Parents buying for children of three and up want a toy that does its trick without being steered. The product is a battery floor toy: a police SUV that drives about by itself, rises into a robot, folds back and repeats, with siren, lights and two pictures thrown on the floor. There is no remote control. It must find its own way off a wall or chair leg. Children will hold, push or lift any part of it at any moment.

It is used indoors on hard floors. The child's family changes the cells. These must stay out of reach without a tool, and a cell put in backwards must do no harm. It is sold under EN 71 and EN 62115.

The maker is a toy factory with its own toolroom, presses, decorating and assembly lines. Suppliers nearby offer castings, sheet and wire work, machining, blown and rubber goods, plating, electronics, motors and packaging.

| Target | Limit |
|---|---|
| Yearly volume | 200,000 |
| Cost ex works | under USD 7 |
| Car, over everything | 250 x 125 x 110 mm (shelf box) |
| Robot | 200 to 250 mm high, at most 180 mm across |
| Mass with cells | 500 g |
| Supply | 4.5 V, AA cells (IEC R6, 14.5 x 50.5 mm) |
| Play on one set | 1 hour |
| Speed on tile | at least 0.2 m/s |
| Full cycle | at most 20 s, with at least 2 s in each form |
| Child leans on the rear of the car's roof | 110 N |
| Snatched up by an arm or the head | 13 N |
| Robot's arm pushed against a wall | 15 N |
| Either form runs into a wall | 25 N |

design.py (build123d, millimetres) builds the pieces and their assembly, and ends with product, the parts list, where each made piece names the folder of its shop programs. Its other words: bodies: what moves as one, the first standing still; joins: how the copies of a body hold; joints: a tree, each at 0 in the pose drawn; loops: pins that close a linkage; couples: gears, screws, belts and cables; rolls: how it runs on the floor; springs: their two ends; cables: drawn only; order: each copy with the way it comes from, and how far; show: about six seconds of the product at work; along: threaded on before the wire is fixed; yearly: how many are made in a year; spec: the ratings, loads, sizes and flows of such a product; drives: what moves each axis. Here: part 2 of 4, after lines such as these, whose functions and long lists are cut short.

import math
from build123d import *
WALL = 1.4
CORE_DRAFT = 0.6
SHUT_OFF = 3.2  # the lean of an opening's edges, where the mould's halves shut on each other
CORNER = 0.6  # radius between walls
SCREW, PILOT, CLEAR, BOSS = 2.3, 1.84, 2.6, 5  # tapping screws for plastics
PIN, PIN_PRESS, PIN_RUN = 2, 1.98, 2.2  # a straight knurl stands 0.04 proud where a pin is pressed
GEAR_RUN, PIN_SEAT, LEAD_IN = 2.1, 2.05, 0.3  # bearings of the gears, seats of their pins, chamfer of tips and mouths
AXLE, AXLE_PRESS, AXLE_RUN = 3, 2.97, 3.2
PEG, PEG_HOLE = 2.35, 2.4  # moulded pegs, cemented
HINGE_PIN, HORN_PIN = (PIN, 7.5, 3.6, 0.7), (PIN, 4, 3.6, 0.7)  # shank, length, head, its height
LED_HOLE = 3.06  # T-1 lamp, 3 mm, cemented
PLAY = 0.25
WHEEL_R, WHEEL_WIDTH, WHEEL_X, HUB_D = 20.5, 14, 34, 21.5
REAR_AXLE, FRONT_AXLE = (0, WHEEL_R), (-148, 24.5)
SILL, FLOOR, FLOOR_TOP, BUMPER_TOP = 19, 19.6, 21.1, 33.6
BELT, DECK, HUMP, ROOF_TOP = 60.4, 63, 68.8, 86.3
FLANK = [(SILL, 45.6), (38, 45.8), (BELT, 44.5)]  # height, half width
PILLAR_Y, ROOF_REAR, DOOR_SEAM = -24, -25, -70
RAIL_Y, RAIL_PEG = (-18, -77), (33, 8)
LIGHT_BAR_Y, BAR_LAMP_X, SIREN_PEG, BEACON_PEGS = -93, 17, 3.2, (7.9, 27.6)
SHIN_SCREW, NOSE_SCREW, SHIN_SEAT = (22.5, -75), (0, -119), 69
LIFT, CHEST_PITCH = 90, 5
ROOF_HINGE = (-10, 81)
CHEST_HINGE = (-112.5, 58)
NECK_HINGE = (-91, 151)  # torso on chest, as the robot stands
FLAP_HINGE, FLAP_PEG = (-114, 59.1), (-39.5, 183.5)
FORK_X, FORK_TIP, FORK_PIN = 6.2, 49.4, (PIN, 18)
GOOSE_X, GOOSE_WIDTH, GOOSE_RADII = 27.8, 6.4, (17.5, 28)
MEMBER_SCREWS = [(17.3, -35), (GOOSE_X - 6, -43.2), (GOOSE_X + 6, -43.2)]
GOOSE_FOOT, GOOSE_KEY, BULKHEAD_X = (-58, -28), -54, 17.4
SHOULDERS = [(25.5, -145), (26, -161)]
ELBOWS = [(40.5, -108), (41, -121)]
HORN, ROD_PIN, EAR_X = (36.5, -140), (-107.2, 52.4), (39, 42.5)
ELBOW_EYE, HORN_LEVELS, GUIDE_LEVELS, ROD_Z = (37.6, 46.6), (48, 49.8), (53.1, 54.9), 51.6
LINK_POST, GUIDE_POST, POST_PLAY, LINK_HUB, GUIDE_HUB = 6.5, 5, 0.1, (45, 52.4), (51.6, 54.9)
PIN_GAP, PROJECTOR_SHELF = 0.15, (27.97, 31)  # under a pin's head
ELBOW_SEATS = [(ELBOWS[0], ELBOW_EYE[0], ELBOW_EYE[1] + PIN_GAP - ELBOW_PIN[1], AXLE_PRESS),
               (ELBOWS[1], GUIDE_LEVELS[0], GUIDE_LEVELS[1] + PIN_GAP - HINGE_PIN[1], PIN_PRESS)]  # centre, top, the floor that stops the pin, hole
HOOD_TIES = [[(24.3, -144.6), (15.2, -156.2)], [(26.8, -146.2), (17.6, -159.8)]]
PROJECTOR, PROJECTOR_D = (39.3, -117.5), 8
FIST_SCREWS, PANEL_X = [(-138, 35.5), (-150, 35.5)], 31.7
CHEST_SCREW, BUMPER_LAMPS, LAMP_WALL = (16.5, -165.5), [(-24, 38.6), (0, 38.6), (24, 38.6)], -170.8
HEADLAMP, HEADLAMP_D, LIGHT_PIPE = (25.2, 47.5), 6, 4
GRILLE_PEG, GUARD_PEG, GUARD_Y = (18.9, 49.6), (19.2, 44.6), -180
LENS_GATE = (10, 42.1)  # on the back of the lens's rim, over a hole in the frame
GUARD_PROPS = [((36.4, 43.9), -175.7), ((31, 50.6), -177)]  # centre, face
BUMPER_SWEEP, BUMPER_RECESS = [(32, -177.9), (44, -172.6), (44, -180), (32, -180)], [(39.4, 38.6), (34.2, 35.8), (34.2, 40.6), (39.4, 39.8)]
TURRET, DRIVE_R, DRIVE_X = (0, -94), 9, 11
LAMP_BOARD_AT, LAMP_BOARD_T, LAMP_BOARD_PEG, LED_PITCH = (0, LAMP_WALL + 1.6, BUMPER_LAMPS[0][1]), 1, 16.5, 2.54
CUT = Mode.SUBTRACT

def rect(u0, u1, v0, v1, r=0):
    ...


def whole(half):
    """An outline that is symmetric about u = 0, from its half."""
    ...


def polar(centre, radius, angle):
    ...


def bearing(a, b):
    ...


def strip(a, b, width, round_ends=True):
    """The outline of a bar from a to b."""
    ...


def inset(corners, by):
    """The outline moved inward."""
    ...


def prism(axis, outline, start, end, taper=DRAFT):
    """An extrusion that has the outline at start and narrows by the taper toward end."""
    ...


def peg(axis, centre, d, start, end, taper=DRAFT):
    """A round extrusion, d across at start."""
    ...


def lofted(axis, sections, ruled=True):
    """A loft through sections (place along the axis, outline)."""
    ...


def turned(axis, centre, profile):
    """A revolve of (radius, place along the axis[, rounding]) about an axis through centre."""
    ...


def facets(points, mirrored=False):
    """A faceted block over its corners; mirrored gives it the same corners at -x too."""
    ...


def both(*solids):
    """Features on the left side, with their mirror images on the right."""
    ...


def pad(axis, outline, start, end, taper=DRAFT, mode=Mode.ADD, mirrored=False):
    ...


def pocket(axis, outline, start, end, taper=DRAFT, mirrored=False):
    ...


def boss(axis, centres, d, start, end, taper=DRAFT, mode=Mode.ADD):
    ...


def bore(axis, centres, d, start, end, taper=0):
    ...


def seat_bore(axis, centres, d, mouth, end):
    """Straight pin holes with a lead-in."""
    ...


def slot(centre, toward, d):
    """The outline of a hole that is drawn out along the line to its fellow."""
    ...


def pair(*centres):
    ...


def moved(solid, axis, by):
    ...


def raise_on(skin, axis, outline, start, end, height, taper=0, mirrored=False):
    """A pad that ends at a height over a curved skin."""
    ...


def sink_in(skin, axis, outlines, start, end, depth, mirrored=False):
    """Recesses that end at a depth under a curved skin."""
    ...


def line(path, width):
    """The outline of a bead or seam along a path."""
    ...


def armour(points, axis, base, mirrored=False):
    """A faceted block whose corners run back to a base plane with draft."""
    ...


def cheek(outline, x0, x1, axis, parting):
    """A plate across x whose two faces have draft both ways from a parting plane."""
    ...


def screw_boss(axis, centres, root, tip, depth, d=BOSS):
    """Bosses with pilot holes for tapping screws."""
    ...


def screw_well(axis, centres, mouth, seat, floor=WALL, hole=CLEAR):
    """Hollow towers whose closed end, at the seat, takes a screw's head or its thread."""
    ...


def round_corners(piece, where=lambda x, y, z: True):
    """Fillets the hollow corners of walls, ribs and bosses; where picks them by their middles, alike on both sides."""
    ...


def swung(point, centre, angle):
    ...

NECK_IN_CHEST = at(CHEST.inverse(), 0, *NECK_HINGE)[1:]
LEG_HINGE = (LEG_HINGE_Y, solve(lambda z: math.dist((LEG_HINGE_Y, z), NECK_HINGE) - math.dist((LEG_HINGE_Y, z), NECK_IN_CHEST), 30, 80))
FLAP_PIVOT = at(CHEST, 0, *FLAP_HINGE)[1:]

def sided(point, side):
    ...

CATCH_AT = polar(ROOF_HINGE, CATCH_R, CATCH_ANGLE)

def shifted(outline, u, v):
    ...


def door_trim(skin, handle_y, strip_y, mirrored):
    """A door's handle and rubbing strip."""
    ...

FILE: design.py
def make_feet():
    sole, x = 8.6, 21
    block = lambda points: both(armour([(x + u, y, z) for u, y, z in points], "z", sole))
    with BuildPart() as feet:
        add(block([(u, y, z) for u, y, z in ((-6, -113.4, 17.5), (8.6, -108, 17.5), (8.6, -117, 16.6), (-7.6, -119, 16.6), (-7.6, -114.6, 16.6), (-4, -118, 19), (6, -116.4, 19))]))
        add(block([(s * u, y, z) for s in (1, -1) for u, y, z in ((3, -111, 22), (5.2, -111, 20), (2.6, -115.5, 22.4), (5.2, -116, 20.2), (3, -119.6, 19.8), (4.6, -119.6, 18.4))]))
        add(block([(s * u, y, z) for s in (1, -1) for u, y, z in ((3.6, -119, 18.6), (3.6, -121, 20.2), (3.6, -123, 19.6), (3.6, -124.2, 17.4))]))
        add(block([(s * u, y, z) for s in (1, -1) for u, y, z in ((3.1, -122, 18), (3.1, -125.5, 18), (2.4, -131, 12.6), (3.2, -128, 13))]))
        for s in (1, -1):
            add(block([(s * u, y, z) for u, y, z in ((4.2, -116, 18.2), (8, -116, 17.6), (4.2, -121.4, 17.8), (8, -121, 17.2))]))
            add(block([(s * u, y, z) for u, y, z in ((2.6, -120, 14.6), (7.6, -120, 14.6), (2.6, -124, 14.4), (7.4, -123.6, 14), (2.6, -128.4, 11.4), (5.6, -127.6, 11.2))]))
        add(block([(s * u, y, 16.5) for s in (1, -1) for u, y in ((4.4, -119), (4.4, -121))]))
        boss("z", pair((x + 6.4, -112)), 5.4, sole, 20.2, 2)
        # bridge and the post under the nose
        pad("z", rect(-15, 15, -120.4, -115.4), sole, 11, 2)
        add(armour([(15, -115.8, 15.6), (15, -116.6, 17.2), (15, -117.8, 17.2), (15, -118.6, 15.6)], "z", 10, True))
        screw_well("z", [NOSE_SCREW], sole, FLOOR)
        add(both(armour([(x + u, y, z) for u, y, z in ((-5.8, -116.4, 15), (5.9, -111, 15.6), (5.9, -119.6, 15), (-6.4, -119.8, 15))], "z", sole - 1)), mode=CUT)
        add(both(armour([(x + s * u, y, z) for s in (1, -1) for u, y, z in ((2.8, -114, 19.6), (2.8, -118, 18.4), (1.9, -124.6, 16.2), (1.2, -129, 11.8))], "z", sole - 1)), mode=CUT)
        bore("z", [TURRET], 42.2, FLOOR + 4, sole - 1, CORE_DRAFT)
        pocket("z", whole([(0, -116), (4.7, -115.7), (11.2, -112.8), (13.2, -109.6), (25.6, -109.6), (28.7, -106.1), (28.7, -100), (0, -100)]), 24, FLOOR, 0)
        add(both(turned("z", (x + 8.2, -114.6), [(0, 4.4), (1.9, 4.4, 1.7), (2, sole), (1.85, 18.4, 1.6), (0, 18.4)])))  # studs that catch it when it tips
    return feet.part


def make_wheel():
    """A road wheel about x, with its inner face at x = 0. The hub's seat is dished, clear of the scar of the hub's gate."""
    r, w = WHEEL_R, WHEEL_WIDTH
    with BuildPart() as wheel:
        add(turned("x", (0, 0), [(r - 2.1, 0), (r - 0.9, 0), (r - 0.35, 1.2), (r - 0.2, w / 2 - 0.6), (r, w / 2 - 0.5), (r, w / 2 + 0.5), (r - 0.2, w / 2 + 0.6),
                                 (r - 0.4, w - 1.2, 1.5), (r - 4, w), (r - 4.2, w - 0.3), (HUB_D / 2 + 1, w - 0.2), (HUB_D / 2, w - 0.8), (HUB_D / 2 - 0.04, w - 4.6),
                                 (8.3, w - 4.6), (3, w - 5.4), (2.9, w - 2.4), (0, w - 2.4), (0, w - 3.4), (AXLE_PRESS / 2 - 0.01, w - 3.4), (AXLE_PRESS / 2, 4.4 + LEAD_IN), (AXLE_PRESS / 2 + LEAD_IN, 4.4), (3, 4.4), (3.1, w - 6.8, CORNER),
                                 (8.4, w - 6), (HUB_D / 2 + 1.3, w - 6), (HUB_D / 2 + 1.5, w - 1.8, CORNER), (r - 4.4, w - 1.7), (r - 2.3, w - 2.6, 2 * CORNER)]))
        grooves = [facets([(w / 2 + way * a, r - sunk, b) for a, sunk, b in ((0.7, 0.55, 0), (0.7, 0, 0.35), (0.7, 0, -0.35), (7.2, 1.3, 0), (7.2, 0, 0.8), (7.2, 0, -0.8))]) for way in (1, -1)]
        add([g.rotate(Axis.X, 9 * k + 4.5 * n) for k in range(40) for n, g in enumerate(grooves)], mode=CUT)
        for k in range(6):
            pad("x", strip(polar((0, 0), 2.6, 60 * k), polar((0, 0), HUB_D / 2 + 1, 60 * k), 1.1, False), w - 5.8, 5.8, 1)
            pad("x", strip(polar((0, 0), HUB_D / 2 + 0.6, 60 * k), polar((0, 0), r - 1.7, 60 * k), 1.2, False), w - 1.6, 5.8, 1)
    return wheel.part


def make_hub():
    r, w = HUB_D / 2 - 0.06, WHEEL_WIDTH
    with BuildPart() as hub:
        add(turned("x", (0, 0), [(r, w - 4.6), (r - 0.045, w - 0.7), (r - 0.5, w - 0.1), (r - 1.3, w - 0.3), (r - 2.2, w - 3.2), (4.7, w - 3.2), (4.2, w + 0.4, 0.6), (0, w + 0.6),
                                 (0, w - 0.8), (3.05, w - 0.9), (3.3, w - 4.6)]))
        for k in range(7):
            angle = 360 * k / 7
            add(armour([(x, *polar((0, 0), radius, angle + math.degrees(s * half / radius))) for s in (1, -1) for radius, x, half in ((4, w - 0.6, 0.6), (r - 1.2, w - 1.2, 0.7))], "x", w - 3.4))
            pocket("x", [polar((0, 0), radius, angle + 180 / 7 + turn) for radius, turn in ((5.7, -9), (8.3, -14), (8.3, 14), (5.7, 9))], w - 2.8, w - 5, 0)
    return hub.part


# ---------------------------------------------------------------- roof
ROOF_ROWS = [(60.7, 42.2, -117.2, 5.6), (81, 38.8, -107.6, 5.4), (84.8, 37.4, -105.2, 5.2), (ROOF_TOP, 35.8, -102.4, 5)]  # height, half width, front, bow
ROOF_ROOM = [(59.7, 41, -116.1, 5.6), (80.6, 37.3, -106.3, 5.4), (83.9, 36.1, -104.1, 5.2), (ROOF_TOP - WALL, 35, -102, 5)]


def roof_loft(rows, rear):
    return lofted("z", [(z, [(-w, rear - (z - BELT) / 90), (-w, front, 2.5), (0, front - 1.35 * bow, 95), (w, front, 2.5), (w, rear - (z - BELT) / 90)]) for z, w, front, bow in rows])


def make_roof():
    skin = roof_loft(ROOF_ROWS, ROOF_REAR)
    with BuildPart() as roof:
        add(skin)
        sink_in(skin, "x", [[(-29.5, 63.6, 1), (-63, 63.6, 1), (-63, 78.6, 1.5), (-31.5, 78.6, 1.5)], [(-74, 63.6, 1), (-109.5, 63.6, 1), (-102.5, 78.6, 1.5), (-74, 78.6, 1.5)],
                            rect(DOOR_SEAM + 0.8, DOOR_SEAM + 1.5, 60, 80.4), rect(-103.5, -26.5, 81.2, 81.9)], 45, 34, 0.45, True)
        sink_in(skin, "z", [[(-37.3, -116.2), (0, -123.4, 95), (37.3, -116.2), (34.5, -109.2), (0, -116, 95), (-34.5, -109.2)]], 85, 65.6, 0.8)
        pad("z", rect(-21, 21, -73, -26.5, 2), ROOF_TOP - 0.2, ROOF_TOP + 0.7, 35)
        for x in (0, 6.4, 12.8):
            pocket("z", rect(x + 2.7, x + 3.7, -70, -25), ROOF_TOP + 1, ROOF_TOP + 0.1, 0, True)
        pocket("z", rect(23.2, 24, -70, -28), ROOF_TOP + 1, ROOF_TOP - 0.35, 0, True)
        pad("z", rect(32.4, 34.4, -62, -27), ROOF_TOP - 0.2, ROOF_TOP + 0.6, 10, mirrored=True)
        for x in (-20, -7, 0, 7, 20):  # marker lamps
            pad("z", rect(x - 1.8, x + 1.8, -106.2 + abs(x) / 14, -103.8 + abs(x) / 14, 0.6), ROOF_TOP - 0.6, ROOF_TOP + 0.7, 15)
        add(roof_loft(ROOF_ROOM, ROOF_REAR + 1), mode=CUT)
        pocket("z", rect(-EAR_X[0], EAR_X[0], -130, -112), 58, 62.9, 0)
        # ears for the chest hinge and the shoulder rods, and the fork that turns the head flap
        inner, outer = EAR_X
        ear = prism("x", [(-103.2, 76), (-120, 76), (-120, 60.8), (-116.2, 60.8), (-115.6, 55.8, 2.6), (-108.4, 48.3, 2.8), (-104, 50.8, 2.8)], 38, 43, 0)
        across = prism("y", [(inner + 0.25, 47), (outer, 47), (outer, 60.3), (41.6, 60.9), (41.6, 76), (inner - 0.05, 76)], -121, -100, 0)
        add(both(*(ear & across & (Pos(-0.6, 0.6, 0) * skin + prism("z", rect(30, 43, -116.6, -100), 45, 60.9, 0))).solids()))
        add(both(*(peg("x", centre, PIN_PRESS, 38, 43, 0) for centre in (CHEST_HINGE, ROD_PIN))), mode=CUT)
        add((prism("z", rect(-FORK_X, FORK_X, CHEST_HINGE[0] - 3.8, CHEST_HINGE[0] + 3.8), ROOF_TOP, FORK_TIP, CORE_DRAFT) - (Solid.make_box(20, 30, 20, Plane((-10, -125, 68))) - Pos(0, 0.6, -0.6) * skin)).solids())
        pocket("x", [(CHEST_HINGE[0] + u, z) for u, z in ((-1.5, FORK_TIP), (1.5, FORK_TIP), (1.16, FORK_TIP + 0.6), (1.1, 56), (-1.1, 56), (-1.16, FORK_TIP + 0.6))], -FORK_X, FORK_X, 0)
        add((prism("z", rect(1.8 - FORK_X, FORK_X - 1.8, CHEST_HINGE[0] - 1.05, CHEST_HINGE[0] + 1.05), 55, 84, CORE_DRAFT) & prism("x", [(-114, 54), (-114, 75), (-111, 81), (-111, 54)], -9, 9, 0)).solids(), mode=CUT)
        add(both(*(prism("z", rect(FORK_X - 1.7, FORK_X - 0.3, -110, -96), ROOF_TOP, 76, CORE_DRAFT) & moved(skin, "z", -0.6)  # gussets
                   & prism("x", [(-111, 77), (-108.4, 77), (-96.4, 84.4), (-96.4, 87), (-111, 87)], 0, 9, 0)).solids()))
        # seats of the goosenecks, the cross member, the rail and the light bar
        pad("z", rect(GOOSE_X - 3, GOOSE_X + 3, *GOOSE_FOOT), ROOF_TOP - 1, 84, 0, mirrored=True)
        screw_boss("z", pair(*MEMBER_SCREWS), ROOF_TOP - 1, 80, 5.4)
        bore("z", pair((RAIL_PEG[0], RAIL_Y[1] + RAIL_PEG[1])), PEG_HOLE - 0.5, ROOF_TOP + 1, 83)
        lamps = pair((BAR_LAMP_X, LIGHT_BAR_Y))
        boss("z", lamps, 8, ROOF_TOP - 0.2, ROOF_TOP + 3.6)
        bore("z", lamps, 5.4, ROOF_TOP - 2, ROOF_TOP + 2.3, 1)
        bore("z", lamps, LED_HOLE, ROOF_TOP, ROOF_TOP + 4)
        siren, near, far = ((x, LIGHT_BAR_Y) for x in (SIREN_PEG, *BEACON_PEGS))
        bore("z", [siren, *pair(near)], PEG_HOLE, ROOF_TOP + 1, 83)
        for centre in (sided(siren, -1), *pair(far)):
            pocket("z", slot(centre, siren, PEG_HOLE), ROOF_TOP + 1, 83, 0)
    return roof.part


def make_rail():
    with BuildPart() as rail:
        add((prism("y", whole([(0, 2.2), (22.2, 2.2), (23, 0), (34.3, 0), (34.2, 2.6, 0.8), (30, 4, 6), (0, 4)]), -3, 3, 0) & prism("z", rect(-40, 40, -2, 2), 0, 5)).solids())
        pad("z", rect(GOOSE_X - 4.8, 34.8, -5, 13, 1), 0, 1.5, 12, mirrored=True)
        pad("z", rect(30.6, 34.45, -3, 7, 1), 1.4, 3, 14, mirrored=True)
        boss("z", pair(RAIL_PEG), PEG - 0.5, 0.1, -1.4, 0)
    return rail.part


def lamp_cap(x0, x1, end_radius, pegs):
    """A length of the light bar, open below."""
    plan = [(x0, -9.5), (x1, -9.5, end_radius), (x1, 9.5, end_radius), (x0, 9.5)]
    hood = lambda depth: prism("x", whole([(10 - depth, -1), (9.2 - depth, 10 - depth, 4.5 - depth), (0, 10 - depth)]), x0 - 1, x1 + 1, 0)
    add((prism("z", plan, 0, 11, 1.5) & hood(0)).solids())
    add((prism("z", inset(plan, 1.3), 0, 11, 1.5) & hood(1.3)).solids(), mode=CUT)
    for x in pegs:
        boss("z", [(x, 0)], 3.4, 9, 0)
        boss("z", [(x, 0)], PEG, 0.1, -1.4, 0)


def make_beacon():
    with BuildPart() as beacon:
        lamp_cap(5.6, 30, 5, BEACON_PEGS)
    return beacon.part


def make_siren():
    with BuildPart() as siren:
        lamp_cap(-5.5, 5.5, 0, (-SIREN_PEG, SIREN_PEG))
    return siren.part


def make_gooseneck():
    inner, outer = GOOSE_RADII
    around = lambda radius, angle: polar(ROOF_HINGE, radius, angle)
    catch = swung(CATCH_AT, ROOF_HINGE, LIFT)
    band = lambda r0, r1, a0, a1: Wire([Edge.make_three_point_arc(*(around(r1, a) for a in (a0, (a0 + a1) / 2, a1))), Edge.make_line(around(r1, a1), around(r0, a1)),
                                        Edge.make_three_point_arc(*(around(r0, a) for a in (a1, (a0 + a1) / 2, a0))), Edge.make_line(around(r0, a0), around(r1, a0))])
    with BuildPart() as neck:
        half = GOOSE_WIDTH / 2
        pad("x", band(inner, outer, 177, 286), 0, half, mirrored=True)
        pad("x", rect(*GOOSE_FOOT, 80, 84), 0, half, 0.5, mirrored=True)
        pad("x", [around(3, 180), around(inner + 1, 268), around(outer - 2, 285), polar(catch, 2.8, -75), polar(catch, 2.8, 35), around(3, 35)], 0, 1.5, 0, mirrored=True)
        for centre in (ROOF_HINGE, catch):
            add(both(peg("x", centre, 7, 0, half)))
        groove = turned("x", ROOF_HINGE, [(outer - 1.4, 0.8), (outer + 1, 0.5), (outer + 1, 2.1), (outer - 1.4, 1.8)])  # three ribs round the rim
        add(both(*(groove & prism("x", rect(-45, ROOF_HINGE[0], 45, 76), 0, half, 0)).solids()), mode=CUT)
        pocket("x", band(inner + 1.5, outer - 3, 186, 281), half, 1, mirrored=True)
        pocket("x", rect(GOOSE_KEY - 1, GOOSE_KEY + 1, 79, 81.4), -half, half, 0)
        for centre, d in ((ROOF_HINGE, AXLE_RUN), (catch, AXLE_PRESS)):
            for side in (1, -1):
                seat_bore("x", [centre], d, side * half, 0)
    return neck.part


def make_cross_member():
    screws = pair(*MEMBER_SCREWS)
    with BuildPart() as member:
        pad("z", whole([(0, -29), (20.4, -29), (20.4, -34), (23.6, -37), (23.6, -39.2), (36.6, -39.2), (36.6, -47), (33, -50), (33, GOOSE_FOOT[0]), (22.6, GOOSE_FOOT[0]), (19, -49), (0, -49)]), 78.4, 80, 0)
        pad("z", rect(GOOSE_X - 3, GOOSE_X + 3, GOOSE_KEY - 0.9, GOOSE_KEY + 0.9), 79.9, 81.2, 0, mirrored=True)
        for x in (GOOSE_X - 4.1, GOOSE_X + 4.1):
            pad("z", rect(x - 0.7, x + 0.7, GOOSE_FOOT[0] + 0.5, -46.4), 79.9, 82.6, 0, mirrored=True)
        for y, half in ((-29.8, 20), (-41, 18), (-48.2, 32)):
            pad("z", rect(-half, half, y - 0.6, y + 0.6), 78.5, 76.6, 2)
        boss("z", screws[:2], 7.4, 78.5, 76.4)
        pad("z", rect(17.5, 32, -48.8, -39.3), 78.5, 76.4, mirrored=True)  # straps under the goosenecks' feet
        bore("z", screws, 5, 76, 78.7)
        bore("z", screws, CLEAR, 78, 81)
    return member.part


# ---------------------------------------------------------------- torso
TORSO_FACE, TORSO_BACK = -88.6, -77.5
TRIM_PEG, SHIELD_PEG = (6.1, 133.6), (0, 124.5)
FIN_GAP = [(TORSO_BACK, 137), (-69.2, 147), (TORSO_BACK, 147)]


def trunk():
    corners = ((24.3, TORSO_BACK, 146.5), (24.1, -86, 146.3), (20, TORSO_FACE, 146.2), (27, TORSO_BACK, 131), (26.8, -84.6, 131), (21, TORSO_FACE, 131),
               (27, TORSO_BACK, 121), (26.8, -84.6, 121), (21, TORSO_FACE, 121), (25.4, TORSO_BACK, 110), (25.2, -85, 110.2), (21, TORSO_FACE, 110.3))
    return facets(list(corners), True)

def make_torso():
    front = lambda points, base=-86.5, mirrored=False: armour(points, "y", base, mirrored)
    back = TORSO_BACK
    with BuildPart() as torso:
        add(trunk())
        # thighs, knees and the bar between them
        add(both(front([(25.2, -85, 113.6), (22, -88.8, 113.4), (8, -88.8, 113.4), (9.3, -88.8, 96.6), (23.6, -88.8, 96.6), (26.6, -84, 96.5), (26.8, -82, 104)], back)))
        add(both(front([(u, v, w) for u in (10, 24.6) for v, w in ((-83.6, 97), (-84, 91), (-89, 88.8), (-89, 88))], back)))
        pad("y", rect(-11, 11, 88.2, 94), -80.8, -82.9, 0)
        # legs
        add(both(cheek([(-65.5, 61), (-66.5, 78), (-71, 85.6), (back, 86), (-80.6, 85.8), (-81.2, 54.6), (back, 54.4), (-76, 54.5)], 30, 34, "y", back),
                 cheek(shifted(rect(-4.3, 4.3, -4.3, 4.3, 4.2), *LEG_HINGE), 30, 34, "y", back)))
        haunch = [(33.9, 85), (30.1, 85), (23, 88.4), (23, 102), (28.4, 102)]
        add(both(facets([*((x, back, z) for x, z in haunch), *((x, -81.6, z) for x, z in inset(haunch, 0.2)), (33.6, -71.4, 85.3), (30.4, -71.4, 85.3), (30.4, -72, 87), (32.8, -72, 87)])))
        # chest muscles, collar plate, shoulder tabs and the lugs of the neck hinge
        add(both(lofted("y", [(v, rect(9.4 + d, 24 - 1.3 * d, 134.6 + d, 146 - 0.6 * d, 3.6 - 0.45 * d)) for v, d in ((-84.6, 0), (-89.4, 0.7), (-91.8, 2), (-93, 3.8))], ruled=False)))
        add(front([(9, -89.4, 144), (8, -89.4, 137.4), (6.6, -91.6, 143), (5.4, -91.2, 138)], mirrored=True))
        pocket("y", rect(-3.6, 3.6, 139.8, 142), -92, -90.6, 10)
        add(both(front([(22, -90, 146), (25, -90, 146), (22, -90, 143.4), (25, -90, 143.4)], back)))
        add(both(cheek([(back, 145), (back, 146.6), (-87, 152.4), (-89.4, 154.4), (-92.6, 154.3), (-94.4, 152.4), (-94.4, 149), (-91, 145.2)], 9.95, 13.85, "y", back)))
        # ribs over the belt, hip plates, discs, hoses, pistons and thigh guards
        add(both(front([(11.4, -90.6, 133.6), (11.4, -90.6, 132.4), (17, -90.6, 132.6), (17, -90.6, 131.6)]), front([(16.4, -90.4, 132.6), (16.4, -90.4, 131.6), (21, -89.4, 134.6), (21, -89.4, 133.8)])))
        add(both(front([(12, -90.6, 116.2), (14.5, -91, 118.4), (22, -88.9, 122.6), (22, -88.9, 120.6), (13.6, -90.2, 115.4)])))
        add(both(turned("y", (23.2, 116.4), [(0, back), (3.95, back), (3.7, -90.4), (3, -91.2), (2.4, -91.2), (2.2, -90.8), (1.9, -91.8), (0, -91.9)])))
        pad("y", line([(20.4, 115), (16, 113.6, 4), (10.6, 115.4)], 1.8), -88, -91.2, 8, mirrored=True)
        add(both(prism("x", [(-87.6, 109.2), (-92, 109.4, 1.6), (-92, 112.8, 1.6), (-87.6, 113)], 8.8, 23, 0)))
        add(both(front([(22.6, -91.4, 113), (22.6, -91.4, 109.4), (27.2, -90.2, 113), (27.2, -90.2, 109.6), (27.7, -88, 111)], back)))
        guard = [(-87.6, 109.6), (-91.4, 108.4, 4), (-93.6, 103, 6), (-91.6, 97.4, 2), (-87.6, 96.8)]
        add(both(*(prism("x", guard, 9, 23, 0) & prism("y", rect(9.4, 22.8, 95, 111), -87.5, -94, 9)).solids()))
        sink_in(prism("x", guard, 9, 23, 0), "y", [line([(17.6, 106), (17.6, 102.2), (14.6, 101.4), (14.6, 98)], 0.5)], -95, -89, 0.3, True)
        pocket("y", rect(22, 24.4, 116.15, 116.65), -93, -91.4, 0, True)
        pocket("y", rect(31.4, 32.6, 63, 78), -82, -80.3, 0, True)
        for x, z in ((32.4, 89.5), (31.1, 93.5), (29.8, 97.5)):  # steps of the haunches
            pocket("y", rect(x - 0.7, x + 1, z - 0.3, z + 0.3), -83, back - 0.4, CORE_DRAFT, True)
        pocket("y", [(12.6, 109.2), (19.8, 109.2), (19, 105.4), (13.4, 105.4)], -95, -90.6, 2, True)
        add(both(turned("y", (16.2, 109.6), [(0, -88), (2.5, -88), (2.3, -93.4), (1.6, -93.4), (1.5, -92.6), (1.2, -93.6), (0, -93.7)])))
        add(both(front([(u, -90.4, w) for u in (9.4, 23.6) for w in (96.4, 97.6)], back)))
        add(both(front([(12, -86, 94.6), (19.6, -86, 94.6), (12, -88.4, 92.6), (19.6, -88.4, 92.6), (14.6, -88.2, 89), (17, -88.2, 89)], -83)))
        # hollow back; the head lies in it when the car is shut
        add(facets([(22.9, -72, 145.1), (22.7, -85.4, 144.9), (19.6, TORSO_FACE + WALL, 144.8), (25.7, -72, 131), (25.4, -83.9, 131), (20.6, TORSO_FACE + WALL, 131),
                    (25.7, -72, 121), (25.4, -83.9, 121), (20.6, TORSO_FACE + WALL, 121), (24.2, -72, 110), (23.9, -84.4, 110), (20.6, TORSO_FACE + WALL, 110),
                    (24.8, -72, 97.6), (24.4, -83.6, 97.8), (22, TORSO_FACE + WALL, 97.9)], True), mode=CUT)
        pocket("y", whole([(0, 94.6), (14.6, 94.6), (14.6, 99), (0, 99)]), -72, -82.4)
        pocket("y", rect(-14, 14, 97.1, 99), -72, -84)
        pocket("y", rect(-22, 22, 86, 99), -72, -79.2)
        pocket("y", rect(-12.6, 12.6, 86, 96), -72, -80.8)
        pocket("y", whole([(0, 108), (7.6, 108), (7.2, 118.6), (0, 118.6)]), -86, -92, 0)
        for outline, floor in ((rect(12.6, 20, 137.6, 143.8, 1.6), -90.4), (rect(11.4, 20.6, 99.4, 104.4, 1), -91), (rect(11.4, 20.6, 89.6, 93.2), -82.4)):
            pocket("y", outline, -76 if floor > -85 else -87, floor, 2, True)
        pocket("y", [(25, 89.6), (31.2, 86.8), (27.4, 96), (25, 96)], -70, -80, CORE_DRAFT, True)
        fin = front([(25.6, -72.9, 132.7), (26.5, -72.9, 132.7), (23.3, -64.8, 144.4), (24.3, -64.8, 144.4), (23.1, -69.6, 146), (24, -69.6, 146)], back)
        add(both((fin - prism("x", FIN_GAP, 20, 30, 0)).solid()))  # slim struts that run up behind the chest
        bore("y", [*pair(TRIM_PEG), SHIELD_PEG], PEG_HOLE, -86, -90)
        add(both(peg("x", LEG_HINGE, AXLE_RUN, 29, 35, 0), peg("x", NECK_HINGE, PIN_PRESS, 9, 15, 0)), mode=CUT)
    return torso.part


def make_belt():
    front = lambda points, base: armour(points, "y", base)
    with BuildPart() as belt:
        add(both(front([(12, -91.6, 126), (12.6, -92.4, 123.6), (13.6, -91.4, 120.8), (21, -90.4, 130.8), (21.8, -91.2, 128), (22.2, -90.2, 124.8),
                        (26.8, -86, 133.8), (28, -85.8, 130.6), (27.9, -85, 127.4)], -83.4)))
        add(both(front([(11.6, -91.5, 124), (13.4, -91.3, 121.4), (11, -91.6, 117.6), (8.4, -91.2, 115.6), (8.2, -91.2, 118)], -88)))
        pad("y", whole([(0, 126.6), (7, 126.6), (9, 119), (12, 119.5), (12, 125), (8.8, 131), (8.8, 134), (0, 134)]), -88, -89.8, 0)
        for x in (-TRIM_PEG[0], 0, TRIM_PEG[0]):
            add(turned("y", (x, TRIM_PEG[1]), [(0, -88), (3.3, -88), (3.2, -91.6), (2.4, -92.8), (1.8, -92.8), (1.5, -92.2), (0, -92.6)]))
        add(trunk(), mode=CUT)
        boss("y", pair(TRIM_PEG), PEG, -89, -86.4, 0)
    return belt.part


def make_shield():
    back = -89.8
    with BuildPart() as shield:
        add(armour([(4.6, -91.6, 129.8), (10.4, -91.4, 125), (9.6, -91.4, 120.4), (6, -91.6, 115), (1.4, -91.8, 110.6), (4, -92.6, 116), (6, -92.4, 122)], "y", back, True))
        add(armour([(4, -92.2, 129.4), (2.8, -94.4, 127.2), (0, -95, 126.4), (0, -95, 116), (2.8, -94.3, 117.6), (4.2, -92.8, 116.4), (1.2, -92.2, 111.2), (0, -94, 113.8)], "y", back - 1, True))  # keel
        add(both(armour([(3, -93.4, 126.6), (6.2, -93.6, 124.4), (10, -91.8, 124.8), (9.2, -91.8, 120.6), (6.2, -93.4, 121.4), (3, -93.6, 119.4), (5, -92, 128.6)], "y", back - 1)))  # wings
        add(armour([(3, -92.6, 121.4), (3, -92.2, 117), (0, -92.4, 114.6), (5.6, -90.6, 121.4), (4.4, -90.6, 116), (0, -90.6, 112.6)], "y", back + 1, True), mode=CUT)
        add(make_belt(), mode=CUT)
        boss("y", [SHIELD_PEG], 4, -90, TORSO_FACE, 0)
        boss("y", [SHIELD_PEG], PEG, -89, -86.6, 0)
    return shield.part


# ---------------------------------------------------------------- head
FLAP_FACE, HEAD_SCREW = -32.6, (0, 206)


def make_flap():
    with BuildPart() as flap:
        pad("y", whole([(0, 189), (14.1, 189), (14.1, 223.4, 3.4), (0, 223.4)]), FLAP_FACE + WALL, FLAP_FACE, 0)
        pad("y", rect(-5, 5, 217.6, 220.4, 0.5), FLAP_FACE + 0.1, FLAP_FACE - 2, 0)
        pad("y", line([(13.4, 209), (13.4, 222.7, 3.3), (-13.4, 222.7, 3.3), (-13.4, 209)], 1), FLAP_FACE + 0.1, FLAP_FACE - 0.6, 0)  # rim
        bore("y", pair((9, 218.6)), 3.6, FLAP_FACE - 1, FLAP_FACE + 0.25)
        for z in (196.2, 198.4, 200.6):  # cowl louvres
            pad("y", rect(-12.6, 12.6, z - 0.55, z + 0.55), FLAP_FACE + 1.3, FLAP_FACE + 2.2, 8)
        y, z = FLAP_PIVOT
        add(both(cheek([(y + 3, 189.4), (y + 2.6, z - 2.6, 2.2), (y - 2.6, z - 2.6, 2.2), (y - 2.6, 188.6)], 10.8, 14.1, "y", FLAP_FACE + WALL)))
        add(both(cheek([(y + 3, 189.4), (y + 2, FLAP_PEG[1] - 2.2, 1.4), (FLAP_PEG[0] - 2.1, FLAP_PEG[1] - 2, 1.8), (FLAP_PEG[0] - 2.1, FLAP_PEG[1] + 1.9, 1.4), (y - 2, 188.8)], FORK_X, FORK_X + 2.8, "y", FLAP_FACE + WALL)))
        pad("y", rect(FORK_X + 0.3, 13.8, 187.9, 189.5), FLAP_FACE + WALL, y - 3, mirrored=True)  # shelves and rims tie the cheeks to the plate
        add(both(cheek([(FLAP_FACE + 0.3, 188.4), (y - 2.5, 188.4), (y - 2.3, 194), (FLAP_FACE - 1.6, 204), (FLAP_FACE + 0.3, 212)], 12.85, 14.05, "y", FLAP_FACE + WALL)))
        bore("x", [FLAP_PEG], PIN_PRESS, -10, 10)
        add(both(peg("x", FLAP_PIVOT, PIN_PRESS, 10, 15, 0)), mode=CUT)
        screw_well("y", [HEAD_SCREW], FLAP_FACE + WALL, FLAP_FACE - 2.4)
        pad("y", rect(7.8, 9, 197, 203), FLAP_FACE + 0.1, FLAP_FACE - 2, mirrored=True)  # keys in the head's hollow
    return flap.part


def make_head():
    back = FLAP_FACE
    front = lambda points, base=-44, mirrored=True: armour(points, "y", base, mirrored)
    crest = lambda depth: prism("x", [(back + 1, 200), (back + 1, 216.3 - depth), (depth - 55.9, 215.8 - depth, 8.6 - depth), (depth - 56.3, 200)], -7, 7, 0)
    with BuildPart() as head:
        pad("y", rect(-11.4, 11.4, 201, 215.3), back, -55.2)
        fillet(head.edges().filter_by(lambda e: e.center().Y < back - 1), 6)
        groove = prism("y", whole([(0, 209.2), (1.7, 210.8), (2, 219), (0, 219)]), -58, back + 1, CORE_DRAFT) - crest(0.5)
        add(((prism("y", whole([(0, 205.4), (3, 205.8), (5.4, 207.8), (5.8, 218), (0, 218)]), back, -58, CORE_DRAFT) & crest(0)) - groove).solids())
        add(front([(10.6, -47, 206), (10.5, -47, 195), (7, -48, 189.8), (8.4, -52.4, 206), (8.2, -52.2, 197), (5, -53, 190.1), (0, -55.1, 206), (0, -54.8, 190.4)], back))
        add(front([(9.6, -52.6, 204.2), (9.3, -53, 201.2), (0, -57.4, 202.2), (0, -57.2, 199.4), (3, -55.6, 204.2)]))  # visor
        add(both(front([(10.2, -51.6, 206.6), (9.9, -53.4, 204.8), (9.4, -52, 204), (3.4, -57.2, 204), (3.6, -56.4, 205.8)], mirrored=False)))  # brows
        add(both(front([(11.6, -46, 206.4), (11.4, -46, 204.6), (10, -51.4, 206.4), (9.8, -51.6, 204.6), (9.6, -46, 205)], back, False)))  # temple bands
        add(front([(3.7, -57.3, 205.2), (3.5, -57.5, 203.7), (0, -58.4, 202.6), (0, -57.9, 204.4)]))
        add(front([(3.6, -55.9, 199.2), (0, -57.5, 198.8), (1.3, -56.6, 194.2), (0, -57.1, 194)]))  # mouth plate
        add(front([(5.4, -54.4, 193.4), (5.8, -54.2, 190.8), (2, -56.8, 192), (2, -56.8, 190.3), (0, -57.4, 191.8), (0, -57.4, 190.2)]))  # chin
        add(both(front([(10.2, -51.6, 200.4), (8.8, -54.2, 200.2), (6.4, -55, 193.8), (7, -52.8, 191), (10.8, -50.6, 197.6)], mirrored=False)))  # cheeks
        for k in range(3):
            add(both(front([(x - 0.6 * k, y, z - 1.6 * k - drop) for x, y, z in ((7.4, -53.6, 199), (4.4, -54.6, 197.9)) for drop in (0, 0.6)], -50, False)))
        add(both(front([(10.4, -48.6, 201.4), (12.6, -46.6, 199.6), (12.3, -47, 196), (9.4, -49.6, 190.8), (6.6, -49.6, 190.6), (9, -48, 201)], back, False)))  # ear guards
        add(armour([(9.1, -44, 204), (9, -44, 196), (6, -46, 191.6), (6.4, -51, 203.5), (3.8, -51.4, 192.2), (0, -53.4, 204), (0, -53, 192.6),
                    (9.2, -41, 210.2), (6, -41, 213.3), (5.2, -48, 212.8), (8.4, -48, 209.8), (4, -53, 208.6)], "y", back + 1, True), mode=CUT)
        screw_boss("y", [HEAD_SCREW], -53.8, FLAP_FACE - 2.4, 9, 4.2)
    return head.part


# ---------------------------------------------------------------- chest
HOOD_ROWS = [(-110, 62.5, 34, 61.6, 60.4), (-138, 61.6, 34, 60.9, 59.2), (-156, 59.3, 32.5, 58.5, 56.3), (-168, 56.5, 31, 55.7, 53), (-179, 52.6, 30, 51.8, 49.2)]  # y, crown, crease x and z, edge z


def bowed(half, tip, back, bow=2.8):
    """The plan of a front piece: bowed forward to the tip, square at the back."""
    return [(-half, back), (-half, tip + bow), (0, tip - 0.3 * bow, 0.19 * half ** 2 / bow), (half, tip + bow), (half, back)]


def hood_skin():
    return lofted("y", [(y, [(-44, 44), (44, 44), (44, edge), (x, z, 3), (0, crown + 0.15, 400), (-x, z, 3), (-44, edge)]) for y, crown, x, z, edge in HOOD_ROWS], ruled=False)


def make_hood():
    skin = hood_skin()
    plan = whole([(0, -177.4, 120), (38, -172, 2), (41.2, -139), (41.2, -118.6), (EAR_X[0] - 0.3, -118.6), (EAR_X[0] - 0.3, -116), (0, -116)])
    with BuildPart() as hood:
        add((prism("z", plan, 45, 70, 0) & skin).solids())
        pad("z", rect(31.6, 41.1, -136, -121, 1.5), 59, 64.4, 12, mirrored=True)  # air intakes
        raise_on(skin, "z", whole([(0, -167), (16.4, -167, 1), (18.4, -154.6, 1), (0, -154.6)]), 50, 66, 0.7)  # vent
        sink_in(skin, "z", [rect(-11.4, 11.4, y - 0.55, y + 0.55) for y in (-156.4, -158.6, -160.8, -163, -165.2)], 66, 50, 0.3)
        sink_in(skin, "z", [[(13, -165.6), (15.4, -165.6), (17, -156), (13, -156)]], 66, 50, 0.3, True)
        raise_on(skin, "z", line([(14.2, -166.4), (15.4, -155.2)], 1), 55, 66, 1.5, mirrored=True)  # its handles
        for y in (-124.6, -126.8):  # cowl louvres and wipers
            raise_on(skin, "z", rect(15.4, 29, y - 0.55 + 0.6, y + 0.55 + 0.6), 55, 66, 0.6, mirrored=True)
        raise_on(skin, "z", line([(17, -131), (21, -129.6), (30.5, -122.8)], 1.3), 55, 66, 1.5, mirrored=True)
        add(moved(skin, "z", -WALL), mode=CUT)
        pocket("z", rect(-45, 45, -180, -110), 40, 46, 0)
        pocket("z", rect(33.4, 39.3, -134.1, -122.8, 1.4), 58, 63, 5, True)
        pocket("z", whole([(0, -153.2), (14.5, -153.2, 3.6), (14.5, -110), (0, -110)]), 55, 66, 0)
        # lugs of the chest hinge; two staggered cheeks make each bearing of the flap
        y, z = CHEST_HINGE
        add(both(cheek([(y - 6.5, 60.4), (y - 6, 58.6), (y - 1.6, z - 2.6, 2), (y + 2.6, z - 2.6, 2.4), (y + 2.6, z + 2.6, 2.4)], EAR_X[1] - HINGE_PIN[1] + PIN_GAP, EAR_X[0] - 0.3, "z", 61)))
        add(both(peg("x", CHEST_HINGE, PIN_RUN, 34, 40, 0)), mode=CUT)
        y, z = FLAP_HINGE
        add(both(cheek([(y - 4.5, 61.8), (y - 4, z - 2.6), (y + 2.5, z - 2.6, 1), (y + 2.6, z + 2.6, 1.5)], 14.5, 19.3, "z", 61.8)))
        pocket("x", [(y - 1.1, z + 1.1, 1.1), (y + 1.1, z + 1.1, 1.1), (y + 1.15, 55), (y - 1.15, 55)], 14, 17.2, 0, True)
        pocket("x", [(y - 1.1, z - 1.1, 1.1), (y + 1.1, z - 1.1, 1.1), (y + 1.15, 64), (y - 1.15, 64)], 16.6, 20, 0, True)
        # ribs that tie the shoulder posts together and to the hinge
        under = moved(skin, "z", -0.7)
        x, y = SHOULDERS[0]
        across = lambda half: [(-u, v) for u, v in half] + half[::-1]
        ties = [(across(half), LINK_HUB[1] + 0.2) for half in HOOD_TIES]
        braces = [([(x, y), (x - 1.5, -117)], 54), ([(x, y), (15.7, y), (15.7, -156)], LINK_HUB[1] + 0.6), (SHOULDERS, GUIDE_HUB[1] + 0.3)]
        for path, low in (*ties, *braces, *(([sided(p, -1) for p in path], low) for path, low in braces)):
            add((prism("z", line(path, 1.9), 62, low, CORE_DRAFT) & under).solids())
        for half in HOOD_TIES:
            add((prism("z", line(across(half), 1.5), 52.7, 48.8, CORE_DRAFT) & prism("y", whole([(0, 48), (14.4, 48), (20.4, 52.8), (0, 52.8)]), -165, -140, 0)).solids())
        # posts of the shoulder links and of the chest frame
        for centre, (low, high), root, depth, d in zip(SHOULDERS, (LINK_HUB, GUIDE_HUB), (59.8, 57.2), (13.8, 5.5), (LINK_POST, GUIDE_POST)):
            boss("z", pair(centre), 7.6, root, high + 0.1, CORE_DRAFT)
            screw_boss("z", pair(centre), high + 1, low - PIN_GAP, depth, d)
        screw_boss("z", pair(CHEST_SCREW), 56.4, 48, 7.6)
        round_corners(hood, lambda x, y, z: y < -120 and (x < 30 or z > 62.9) and all(math.dist((x, y), gap) > 1 for gap in ((19, -146), (13, -155))))
    return hood.part


def make_chest_frame():
    nose = prism("z", bowed(32.3, -178.6, LAMP_WALL), 15, 60, 0)
    y, z = NECK_IN_CHEST
    with BuildPart() as frame:
        add((nose & prism("y", whole([(0, 19.8), (29.6, 19.8), (31.7, 26), (31.7, 42.8), (0, 42.8)]), LAMP_WALL, -180)).solids())
        pocket("x", [(-180, 27.4), (-171.4, 19.6), (-171.4, 15), (-180, 15)], -35, 35, 0)
        pad("y", rect(-31, 31, 42, 52), LAMP_WALL, LAMP_WALL - WALL, 0)
        pad("y", rect(-21, 21, 46.36, 48.04), LAMP_WALL - 0.1, CHEST_SCREW[1] + 3.4, CORE_DRAFT)
        pocket("z", [(CHEST_SCREW[0] + u, v, r) for u, v, r in ((-1.3, CHEST_SCREW[1] - 1.3, 1.3), (1.3, CHEST_SCREW[1] - 1.3, 1.3), (1.4, -160, 0), (-1.4, -160, 0))], 45, 49, 0, True)
        pocket("y", rect(-30.3, 30.3, 32.7, 44), -180, LAMP_WALL - WALL)  # lamp room behind the lens
        add((moved(nose, "y", 1.6) & prism("y", whole([(0, 25.4), (28, 25.4), (29.3, 27), (29.3, 31.2), (0, 31.2)]), LAMP_WALL + 0.1, -176.6)
             & prism("x", [(-177, 27), (-171, 21.8), (-168, 21.8), (-168, 33), (-177, 33)], -35, 35, 0)).solids(), mode=CUT)
        pocket("y", rect(-14.4, 14.4, 15, 24.6), -180, -165)
        pocket("y", rect(17, 25, 22.2, 25, 0.6), -180, -173, 2, True)  # tow hook pockets
        pad("y", rect(20, 22, 21.6, 24), -172, -175, 5, mirrored=True)
        pad("y", rect(-2.2, 2.2, 26.8, 31), -178, -179.4, 5)
        pocket("y", rect(-1, 1, 27.9, 29.9), -180, -178.6, 0)
        pad("y", rect(20.2, 21.9, 42.4, 50.5), LAMP_WALL - 0.1, -155, mirrored=True)
        # barrel of the neck hinge
        add(cheek([(y - 3.2, z - 3.2, 3), (y + 3.2, z - 3.2, 3), (y + 3.2, z + 3.4, 3), (y - 3.2, 25.4), (y - 6, 25.4), (y - 6, 24)], -9.75, 9.75, "y", LAMP_WALL))
        add(cheek([(y - 3.9, z - 3.4, 2.6), (y, z - 3.4), (y, z + 2), (y - 3.9, z + 2)], -1.4, 1.4, "y", y))
        bore("x", [NECK_IN_CHEST], PIN_RUN, -10, 10)
        round_corners(frame, lambda x, y, z: 26 < z < 49 and (z < 32 or y > LAMP_WALL - 0.1))  # the lens has its seat between
        bore("y", BUMPER_LAMPS, LED_HOLE, LAMP_WALL + 1, LAMP_WALL - 2)
        bore("y", [*pair(GRILLE_PEG), LENS_GATE], PEG_HOLE, LAMP_WALL + 1, LAMP_WALL - 2)
        _, seat, z = LAMP_BOARD_AT  # pegs of the lamp board
        boss("y", pair((LAMP_BOARD_PEG, z)), 3.8, LAMP_WALL - 0.1, seat)
        boss("y", pair((LAMP_BOARD_PEG, z)), PEG, seat, seat + LAMP_BOARD_T + 0.3, 0)
    return frame.part


def make_lens():
    face = prism("z", bowed(32.3, -178.4, -165), 15, 60, 0)
    with BuildPart() as lens:
        add((face & prism("y", rect(-30.05, 30.05, 32.98, 42.65), LAMP_WALL - WALL, -180, CORE_DRAFT)).solids())
        for x in (-14, -7, 0, 7, 14):
            raise_on(face, "y", rect(x - 2.6, x + 2.6, 34.4, 41.6, 0.6), -175, -180, 0.5)
        add(both(turned("y", (24.6, 37.6), [(0, -175), (3.6, -175), (3.6, -177.4), (2.9, -177.4), (2.7, -177), (0, -177.7)])))
        add((moved(face, "y", 1.3) & prism("y", rect(-28.8, 28.8, 34.2, 41.5), LAMP_WALL, -180)).solids(), mode=CUT)
        round_corners(lens)
        # each headlamp stands on a light pipe over its lamp; the hollow cone behind it throws the light forward
        back, (x, z), r = LAMP_WALL - WALL, HEADLAMP, HEADLAMP_D / 2
        pad("y", rect(x - LIGHT_PIPE / 2, x + LIGHT_PIPE / 2, 42, z), back, back - 1.3, 0, mirrored=True)
        add(both(turned("y", HEADLAMP, [(0, back), (r, back), (r - 0.05, back - 2.2), (r / 2, back - 3, 5), (0, back - 3.2)])))
        add(both(turned("y", HEADLAMP, [(0, back), (1.7, back), (0, back - 1.7)])), mode=CUT)
    return lens.part


def make_grille():
    back = LAMP_WALL - WALL
    face = prism("z", bowed(38, -177, back, 3.4), 30, 60, 0)
    with BuildPart() as grille:
        add((face & prism("y", whole([(0, 42.8), (37.8, 42.8), (37.8, 50.6), (31, 52), (0, 52.2)]), back, -180)).solids())
        for k in range(-3, 4):
            pocket("y", rect(5.3 * k - 1.6, 5.3 * k + 1.6, 44.8, 51, 1.3), -178, back + 0.5)
        pocket("y", rect(20.9, 29.6, 43.9, 51.1, 1), -178, back - 1.3, mirrored=True)
        x, z = HEADLAMP
        pad("y", slot(HEADLAMP, (0, z), HEADLAMP_D + 1.8), back - 1, back - 2.4, mirrored=True)
        pocket("y", slot(HEADLAMP, (0, z), HEADLAMP_D + 0.1), back, back - 3, 0, True)
        pocket("y", rect(x - LIGHT_PIPE / 2 - PLAY, x + LIGHT_PIPE / 2 + PLAY, 42, z), back, back - 1.36, 0, True)
        raise_on(face, "y", rect(32, 36, 45, 49.2, 0.5), back - 0.5, -180, 0.5, mirrored=True)
        boss("y", pair(GRILLE_PEG), PEG, back - 0.5, LAMP_WALL, 0)
        # seats of the guard, and props behind its ends that take a knock against a wall
        pad("y", rect(GUARD_PEG[0] - 1.9, GUARD_PEG[0] + 1.9, 42.85, 46.5), back - 0.5, -177.2, mirrored=True)
        for centre, tip in GUARD_PROPS:
            boss("y", pair(centre), 2, back - 0.5, tip)
        bore("y", [GUARD_PEG], PEG_HOLE - 0.8, -178, back + 0.5)
        pocket("y", slot(sided(GUARD_PEG, -1), GUARD_PEG, PEG_HOLE - 0.8), -178, back + 0.5, 0)
    return grille.part


def bow(x, z, lean=0):
    """A point of the brush guard, whose ends sweep back."""
    return x, GUARD_Y + max(abs(x) - GUARD_PEG[0], 0) / 6 + lean, z


def make_guard():
    def tube(points, d, radius, closed=False):
        path = FilletPolyline(*points, radius=radius, close=closed, mode=Mode.PRIVATE).wire() if len(points) > 2 else Wire([Edge.make_line(*points)])
        return Solid.sweep(Face(Wire.make_circle(d / 2, Plane(path @ 0, z_dir=path % 0))), path)

    x = GUARD_PEG[0]
    bars = [tube([bow(u, z) for u, z in ((-x, 43.8), (x, 43.8), (41.6, 43.8), (41.6, 52.8), (x, 53.2), (-x, 53.2), (-41.6, 52.8), (-41.6, 43.8))], 1.9, 2.4, True),
            tube([bow(38, 52.8), bow(37, 56.4, 1), bow(x, 57, 1), bow(-x, 57, 1), bow(-37, 56.4, 1), bow(-38, 52.8)], 1.6, 1.8)]
    posts = [tube([bow(u, 43.8), bow(u, 53), bow(u, top, 1)], 1.4, 2) for u, top in ((x - 1, 57), (31, 56.6))]
    with BuildPart() as guard:
        add(bars + both(*posts))
        for end in (-177.2, -181.2):
            pad("y", rect(x - 1.7, x + 1.7, 42.4, 45.8, 0.4), GUARD_Y, end, mirrored=True)
        for centre, tip in GUARD_PROPS:
            boss("y", pair(centre), 1.2, bow(*centre)[1], tip, 0)
        boss("y", pair(GUARD_PEG), PEG - 0.74, -177.4, -173.6, CORE_DRAFT)
    return guard.part


# ---------------------------------------------------------------- arms
FRONT_ARCH = [(-124.6, 15), (-125.6, 35, 8), (-134.5, 46.4, 9), (-160, 46.4, 9), (-169.8, 39), (-170.2, 15)]
WELL_EDGE = 44.7  # where the wheel well's wall meets the skin


def arm_skin(depth=0):
    return lofted("z", [(z, [(20, DOOR_SEAM + 2), (w - depth, DOOR_SEAM + 2), (w - depth, -150, 90), (nose - depth, -178), (20, -178)])
                        for (z, w), nose in zip(FLANK[:2] + [(62, 44.3)], (43.4, 42.8, 39.8))], ruled=False)


def bracket(plan, low, high):
    """A shelf inside the door, with draft from the skin inward."""
    add((prism("z", plan, low - 1, high + 1, 0) & prism("x", rect(-130, -100, low, high), 45, 33, CORE_DRAFT)).solids())


def bumper_recess():
    return (prism("y", BUMPER_RECESS, -179, -172, 0) & moved(prism("z", BUMPER_SWEEP, 33, 43, 0), "y", 0.4)).solid()


def left_arm():
    skin = arm_skin()
    side = [(DOOR_SEAM - 0.4, SILL), (DOOR_SEAM - 0.4, BELT), (-117.6, BELT), (-118.4, 61.2), (-139.5, 60.6), (-143.5, 58.2), (-172.4, 52.4), (-173.4, 43.4), (-171.4, 43), (-171.4, 34.4),
            (-160, 34.4), (-130, SILL)]
    liner = inset(FRONT_ARCH, -1.3)
    with BuildPart() as arm:
        add((skin & prism("x", side, 30, 50, 0)).solids())
        raise_on(skin, "x", [(DOOR_SEAM - 0.4, SILL), (DOOR_SEAM - 0.4, 22.8), (-121.4, 22.8), (-122.6, 36.5, 9), (-133, 50, 10), (-161, 50, 10), (-171, 42.2), (-160, 35), (-130, SILL)], 40, 49, 1.7)
        door_trim(skin, -78, (-109, -73), False)
        raise_on(skin, "x", rect(-116.4, -113.4, 27, 59, 1), 42, 49, 0.7)
        raise_on(skin, "x", strip((-123, 47.5), (-130.5, 53.5), 2.4, False), 42, 49, 0.7)
        raise_on(skin, "x", rect(-165, -156, 50.6, 53, 0.8), 40, 49, 0.6)
        sink_in(moved(skin, "x", 0.6), "x", [strip((-123.9, 48.2), (-129.6, 52.8), 0.8, False), *(rect(y - 0.3, y + 0.3, 51.1, 52.5) for y in (-159, -162))], 49, 40, 0.3)
        raise_on(skin, "x", line([(-119.4, 60.3), (-139.2, 59.8), (-143.2, 57.4), (-156, 54.9)], 1), 40, 49, 0.5)  # rim of the fender
        sink_in(skin, "x", [rect(-112, DOOR_SEAM, 24.3, 25), rect(-110, -72, 28.2, 28.9), rect(-118.4, -117.7, 23.4, 59.8), *(rect(-126.5 + k * 0.7, -120, 58.4 - 1.9 * k, 59.3 - 1.9 * k) for k in range(4))], 49, 40, 0.4)
        # mirror
        pad("x", rect(-109.4, -105.6, 52.6, 57), 43.6, 48.6)
        pad("x", rect(-109.2, -105.8, 56, 63.6, 1.5), 43.8, 54.4)
        add(arm_skin(WALL), mode=CUT)
        # rim and ribs inside the fender
        for rib in ([(-127, 52.7), (-154.5, 51), (-172, 47.4)], [(-127, 57.4), (-143, 57), (-171.6, 51.3)]):
            add(((prism("x", line(rib, 1.1), 45, 38, CORE_DRAFT) & arm_skin(0.5)) - arm_skin(WALL + 1.1)).solids())
        # wheel well with its inner panel, and the corner of the bumper
        add((prism("x", liner, 46, PANEL_X, CORE_DRAFT) & arm_skin(0.5)).solids())
        add((prism("x", liner, 46, PANEL_X, CORE_DRAFT) & prism("x", rect(-126, -120, SILL, SILL + 1), WELL_EDGE, PANEL_X, -SHUT_OFF)).solids())  # its lower edge leans with the mould's parting
        pocket("x", FRONT_ARCH, 49, PANEL_X + 1.3, CORE_DRAFT)
        pocket("x", [(-125, 14), (-125, SILL + 0.3), (-140, 19.6), (-169, 20.4, 3), (-169.4, 25), (-175, 25), (-175, 14)], 50, 30, CORE_DRAFT)
        pocket("x", rect(-175, -169.2, 14, 34.8), 30, 50, CORE_DRAFT)
        pocket("x", rect(-175, -170.4, 30, 45), 30, 32.8, 0)
        pad("x", rect(-178, -170.6, 34.4, 41.9), 42.6, 32.9, CORE_DRAFT)
        pocket("z", BUMPER_SWEEP, 33, 43, 0)
        pocket("x", rect(-175, -171.8, 35.7, 40.6), 32.8, 36.4, CORE_DRAFT)
        add(bumper_recess(), mode=CUT)
        for y in (FRONT_AXLE[0] - 3.8, FRONT_AXLE[0] + 3.8):
            pad("x", rect(y - 0.6, y + 0.6, 20.8, 27.2), PANEL_X + 0.1, PANEL_X - 1.3)
        boss("x", [FRONT_AXLE], 7, PANEL_X, WHEEL_X + 4.1)
        bore("x", [FRONT_AXLE], AXLE_RUN + 0.12, PANEL_X, WHEEL_X + 5, CORE_DRAFT)
        boss("x", FIST_SCREWS, 4.5, PANEL_X + 1, PANEL_X + 6)
        bore("x", FIST_SCREWS, PILOT, PANEL_X, PANEL_X + 6.1, CORE_DRAFT)
        # brackets of the links and the projector
        x, y = PROJECTOR
        bracket([(44.8, y - 5.6), (x - 5, y - 5.3, 4.6), (x - 5, y + 5.3, 4.6), (44.8, y + 5.6)], *PROJECTOR_SHELF)
        for (x, y), top, floor, hole in ELBOW_SEATS:
            r, skin_x = hole / 2 + 1.4, 44.8 if top < 50 else 44.4
            bracket([(skin_x, y - r - 0.6), (x - r, y - r, r - 0.2), (x - r, y + r, r - 0.2), (skin_x, y + r + 0.6)], floor - 1.2, top - 0.1)
            seat_bore("z", [(x, y)], hole, top - 0.1, floor)
        bore("z", [PROJECTOR], PROJECTOR_D + 0.06, 27, 32)
        round_corners(arm, lambda x, y, z: y < -112 and y > -171)
    return arm.part


def make_left_arm():
    return left_arm()


def make_right_arm():
    return mirror(left_arm(), Plane.YZ)


def left_fist():
    inward = lambda points, base=PANEL_X: armour(points, "x", base)
    block = lambda x, y0, y1, z0, z1, edge: inward([(x + a, y, z) for a, b in ((0, edge), (edge, 0)) for y in (y0 + b, y1 - b) for z in (z0 + b, z1 - b)])
    with BuildPart() as fist:
        add([block(29.2, -146.6, -131, 28.6, 40.6, 0.6), block(28.7, -133.6, -131.6, 28.3, 40.9, 0.4), block(28.7, -158.5, -145, 28, 41.6, 0.7)])  # forearm, cuff and wrist
        add([block(27.3, -163, -157.6, 27.2, 42.4, 1), block(27.6, -168.8, -164.6, 26.9, 42.5, 1.2)])  # palm and knuckles
        add([block(28.1, -157.2, -153.2, z, z + 1.8, 0.3) for z in (28.6, 39.2)])  # ribs of the wrist
        for k in range(4):  # fingers
            add(inward([(x, y, 28.2 + 3.3 * k + z) for x, y in ((27.7, -161.6), (26.9, -163.2), (26.9, -164.6), (27.8, -166.2)) for z in (0, 2.8)]))
        add(inward([(x, y, z) for x, grow in ((26.6, 0), (27.2, 0.6)) for y, z in ((-158.8 + grow, 41.2 + grow), (-160.6 - grow, 41.2 + grow), (-159.2 + grow, 35.6 - grow), (-160.6 - grow, 35.6 - grow))], 28.4))  # thumb
        pocket("x", rect(-167.2, -159.4, 29.4, 40, 1), PANEL_X + 0.1, 29.4, 2)
        pocket("x", rect(-157.4, -154, 29.8, 40), PANEL_X + 0.1, 30, 0)
        pocket("x", rect(-145, -134, 29.8, 31.6), PANEL_X + 0.1, 30.4, 0)
        bore("x", FIST_SCREWS, 5, 27, PANEL_X - 1.3)
        bore("x", FIST_SCREWS, CLEAR, 27, PANEL_X + 1)
    return fist.part


def make_left_fist():
    return left_fist()


def make_right_fist():
    return mirror(left_fist(), Plane.YZ)


def on_post(d, hub):
    """The wide end of a hub's bore, which has the taper of its post."""
    return d + POST_PLAY + 2 * (hub[1] - hub[0] + PIN_GAP) * math.tan(math.radians(CORE_DRAFT))


def left_link():
    root, tip = SHOULDERS[0], ELBOWS[0]
    along = lambda distance, inward=0: polar(polar(root, distance, bearing(root, tip)), inward, bearing(root, tip) + 90)
    beam = lambda side: facets([(*along(distance, s * (2.3 - (49.2 - z) / 90)), z) for distance, z in side for s in (1, -1)])
    (low, high), (foot, top) = LINK_HUB, ELBOW_EYE
    with BuildPart() as link:
        pad("z", [along(0, -1), along(16, -1), along(19.6, -2.2), along(22, -2.2), along(22, 2.2), along(15, 3.8), along(0, 3.8)], 46, 49.2, 0)
        pad("z", strip(root, HORN, 5.4), *HORN_LEVELS, 0)
        pad("z", [root, HORN, along(14, -0.3)], *HORN_LEVELS, 0)
        add([beam([(18.8, 49.2), (19.4, 44), (34, 44), (34, 49.2)]), beam([(33, top), (33, 44), (37.4, foot + 1), (39, foot + 1), (39, top)])])
        boss("z", [tip], 6.2, top, foot, CORE_DRAFT)
        for end in LINK_HUB:
            boss("z", [root], LINK_POST + 3.3, HORN_LEVELS[0], end)
        boss("z", [HORN], 5, HORN_LEVELS[0], ROD_Z - 1.4, 0)
        bore("z", [root], on_post(LINK_POST, LINK_HUB), high, low, CORE_DRAFT)
        seat_bore("z", [tip], AXLE + POST_PLAY, top, foot)
        seat_bore("z", [HORN], PIN_PRESS, ROD_Z - 1.4, 47)
    return link.part


def make_left_link():
    return left_link()


def make_right_link():
    return mirror(left_link(), Plane.YZ)


def make_guide_link():
    tip = (math.dist(SHOULDERS[1], ELBOWS[1]), 0)
    with BuildPart() as link:
        pad("z", strip((0, 0), tip, 4.4), *GUIDE_LEVELS, 0)
        boss("z", [(0, 0)], GUIDE_POST + 3, *GUIDE_HUB[::-1])
        bore("z", [(0, 0)], on_post(GUIDE_POST, GUIDE_HUB), *GUIDE_HUB[::-1], CORE_DRAFT)
        seat_bore("z", [tip], PIN_RUN, *GUIDE_LEVELS[::-1])
    return link.part

def make_shoulder_rod():
    """Its cross eye slides between the roof's ear and the head of the hinge pin."""
    y, eye = HORN[1], 1.15
    with BuildPart() as rod:
        pad("z", whole([(eye, ROD_PIN[0] - 1.5), (eye, y + 24), (1.8, y + 20), (1.8, y + 1.5)]), ROD_Z - 1.2, ROD_Z + 1.2, 0)
        boss("x", [ROD_PIN], 4.8, -eye, eye, 0)
        boss("z", [(0, y)], 5, ROD_Z - 1.2, ROD_Z + 0.3, 0)
        pocket("z", rect(-2, 2, y - 3, y + 2.2), ROD_Z + 1.3, ROD_Z + 0.3, 0)
        bore("x", [ROD_PIN], PIN_RUN, -eye, eye)
        bore("z", [(0, y)], PIN_RUN + 0.1, ROD_Z - 2, ROD_Z + 2)
    return rod.part


CASE = [(-103.9, FLOOR_TOP), (-103.9, 34), (-94.6, 43.4), (-89, 45), (-89, 61.8), (-87.2, 63.6), (-87, 69.4, 4.2), (-78, 69.4), (-74, 66.8), (-22, 66.8),
        (*polar(ROOF_HINGE, 4.7, 100), 2.6), (*polar(ROOF_HINGE, 5.4, 5), 2.6), (-27.4, 47), (-27.4, 38), (-30.4, 30.2), (-36.6, 26), (-73, 26), (-75, FLOOR_TOP)]
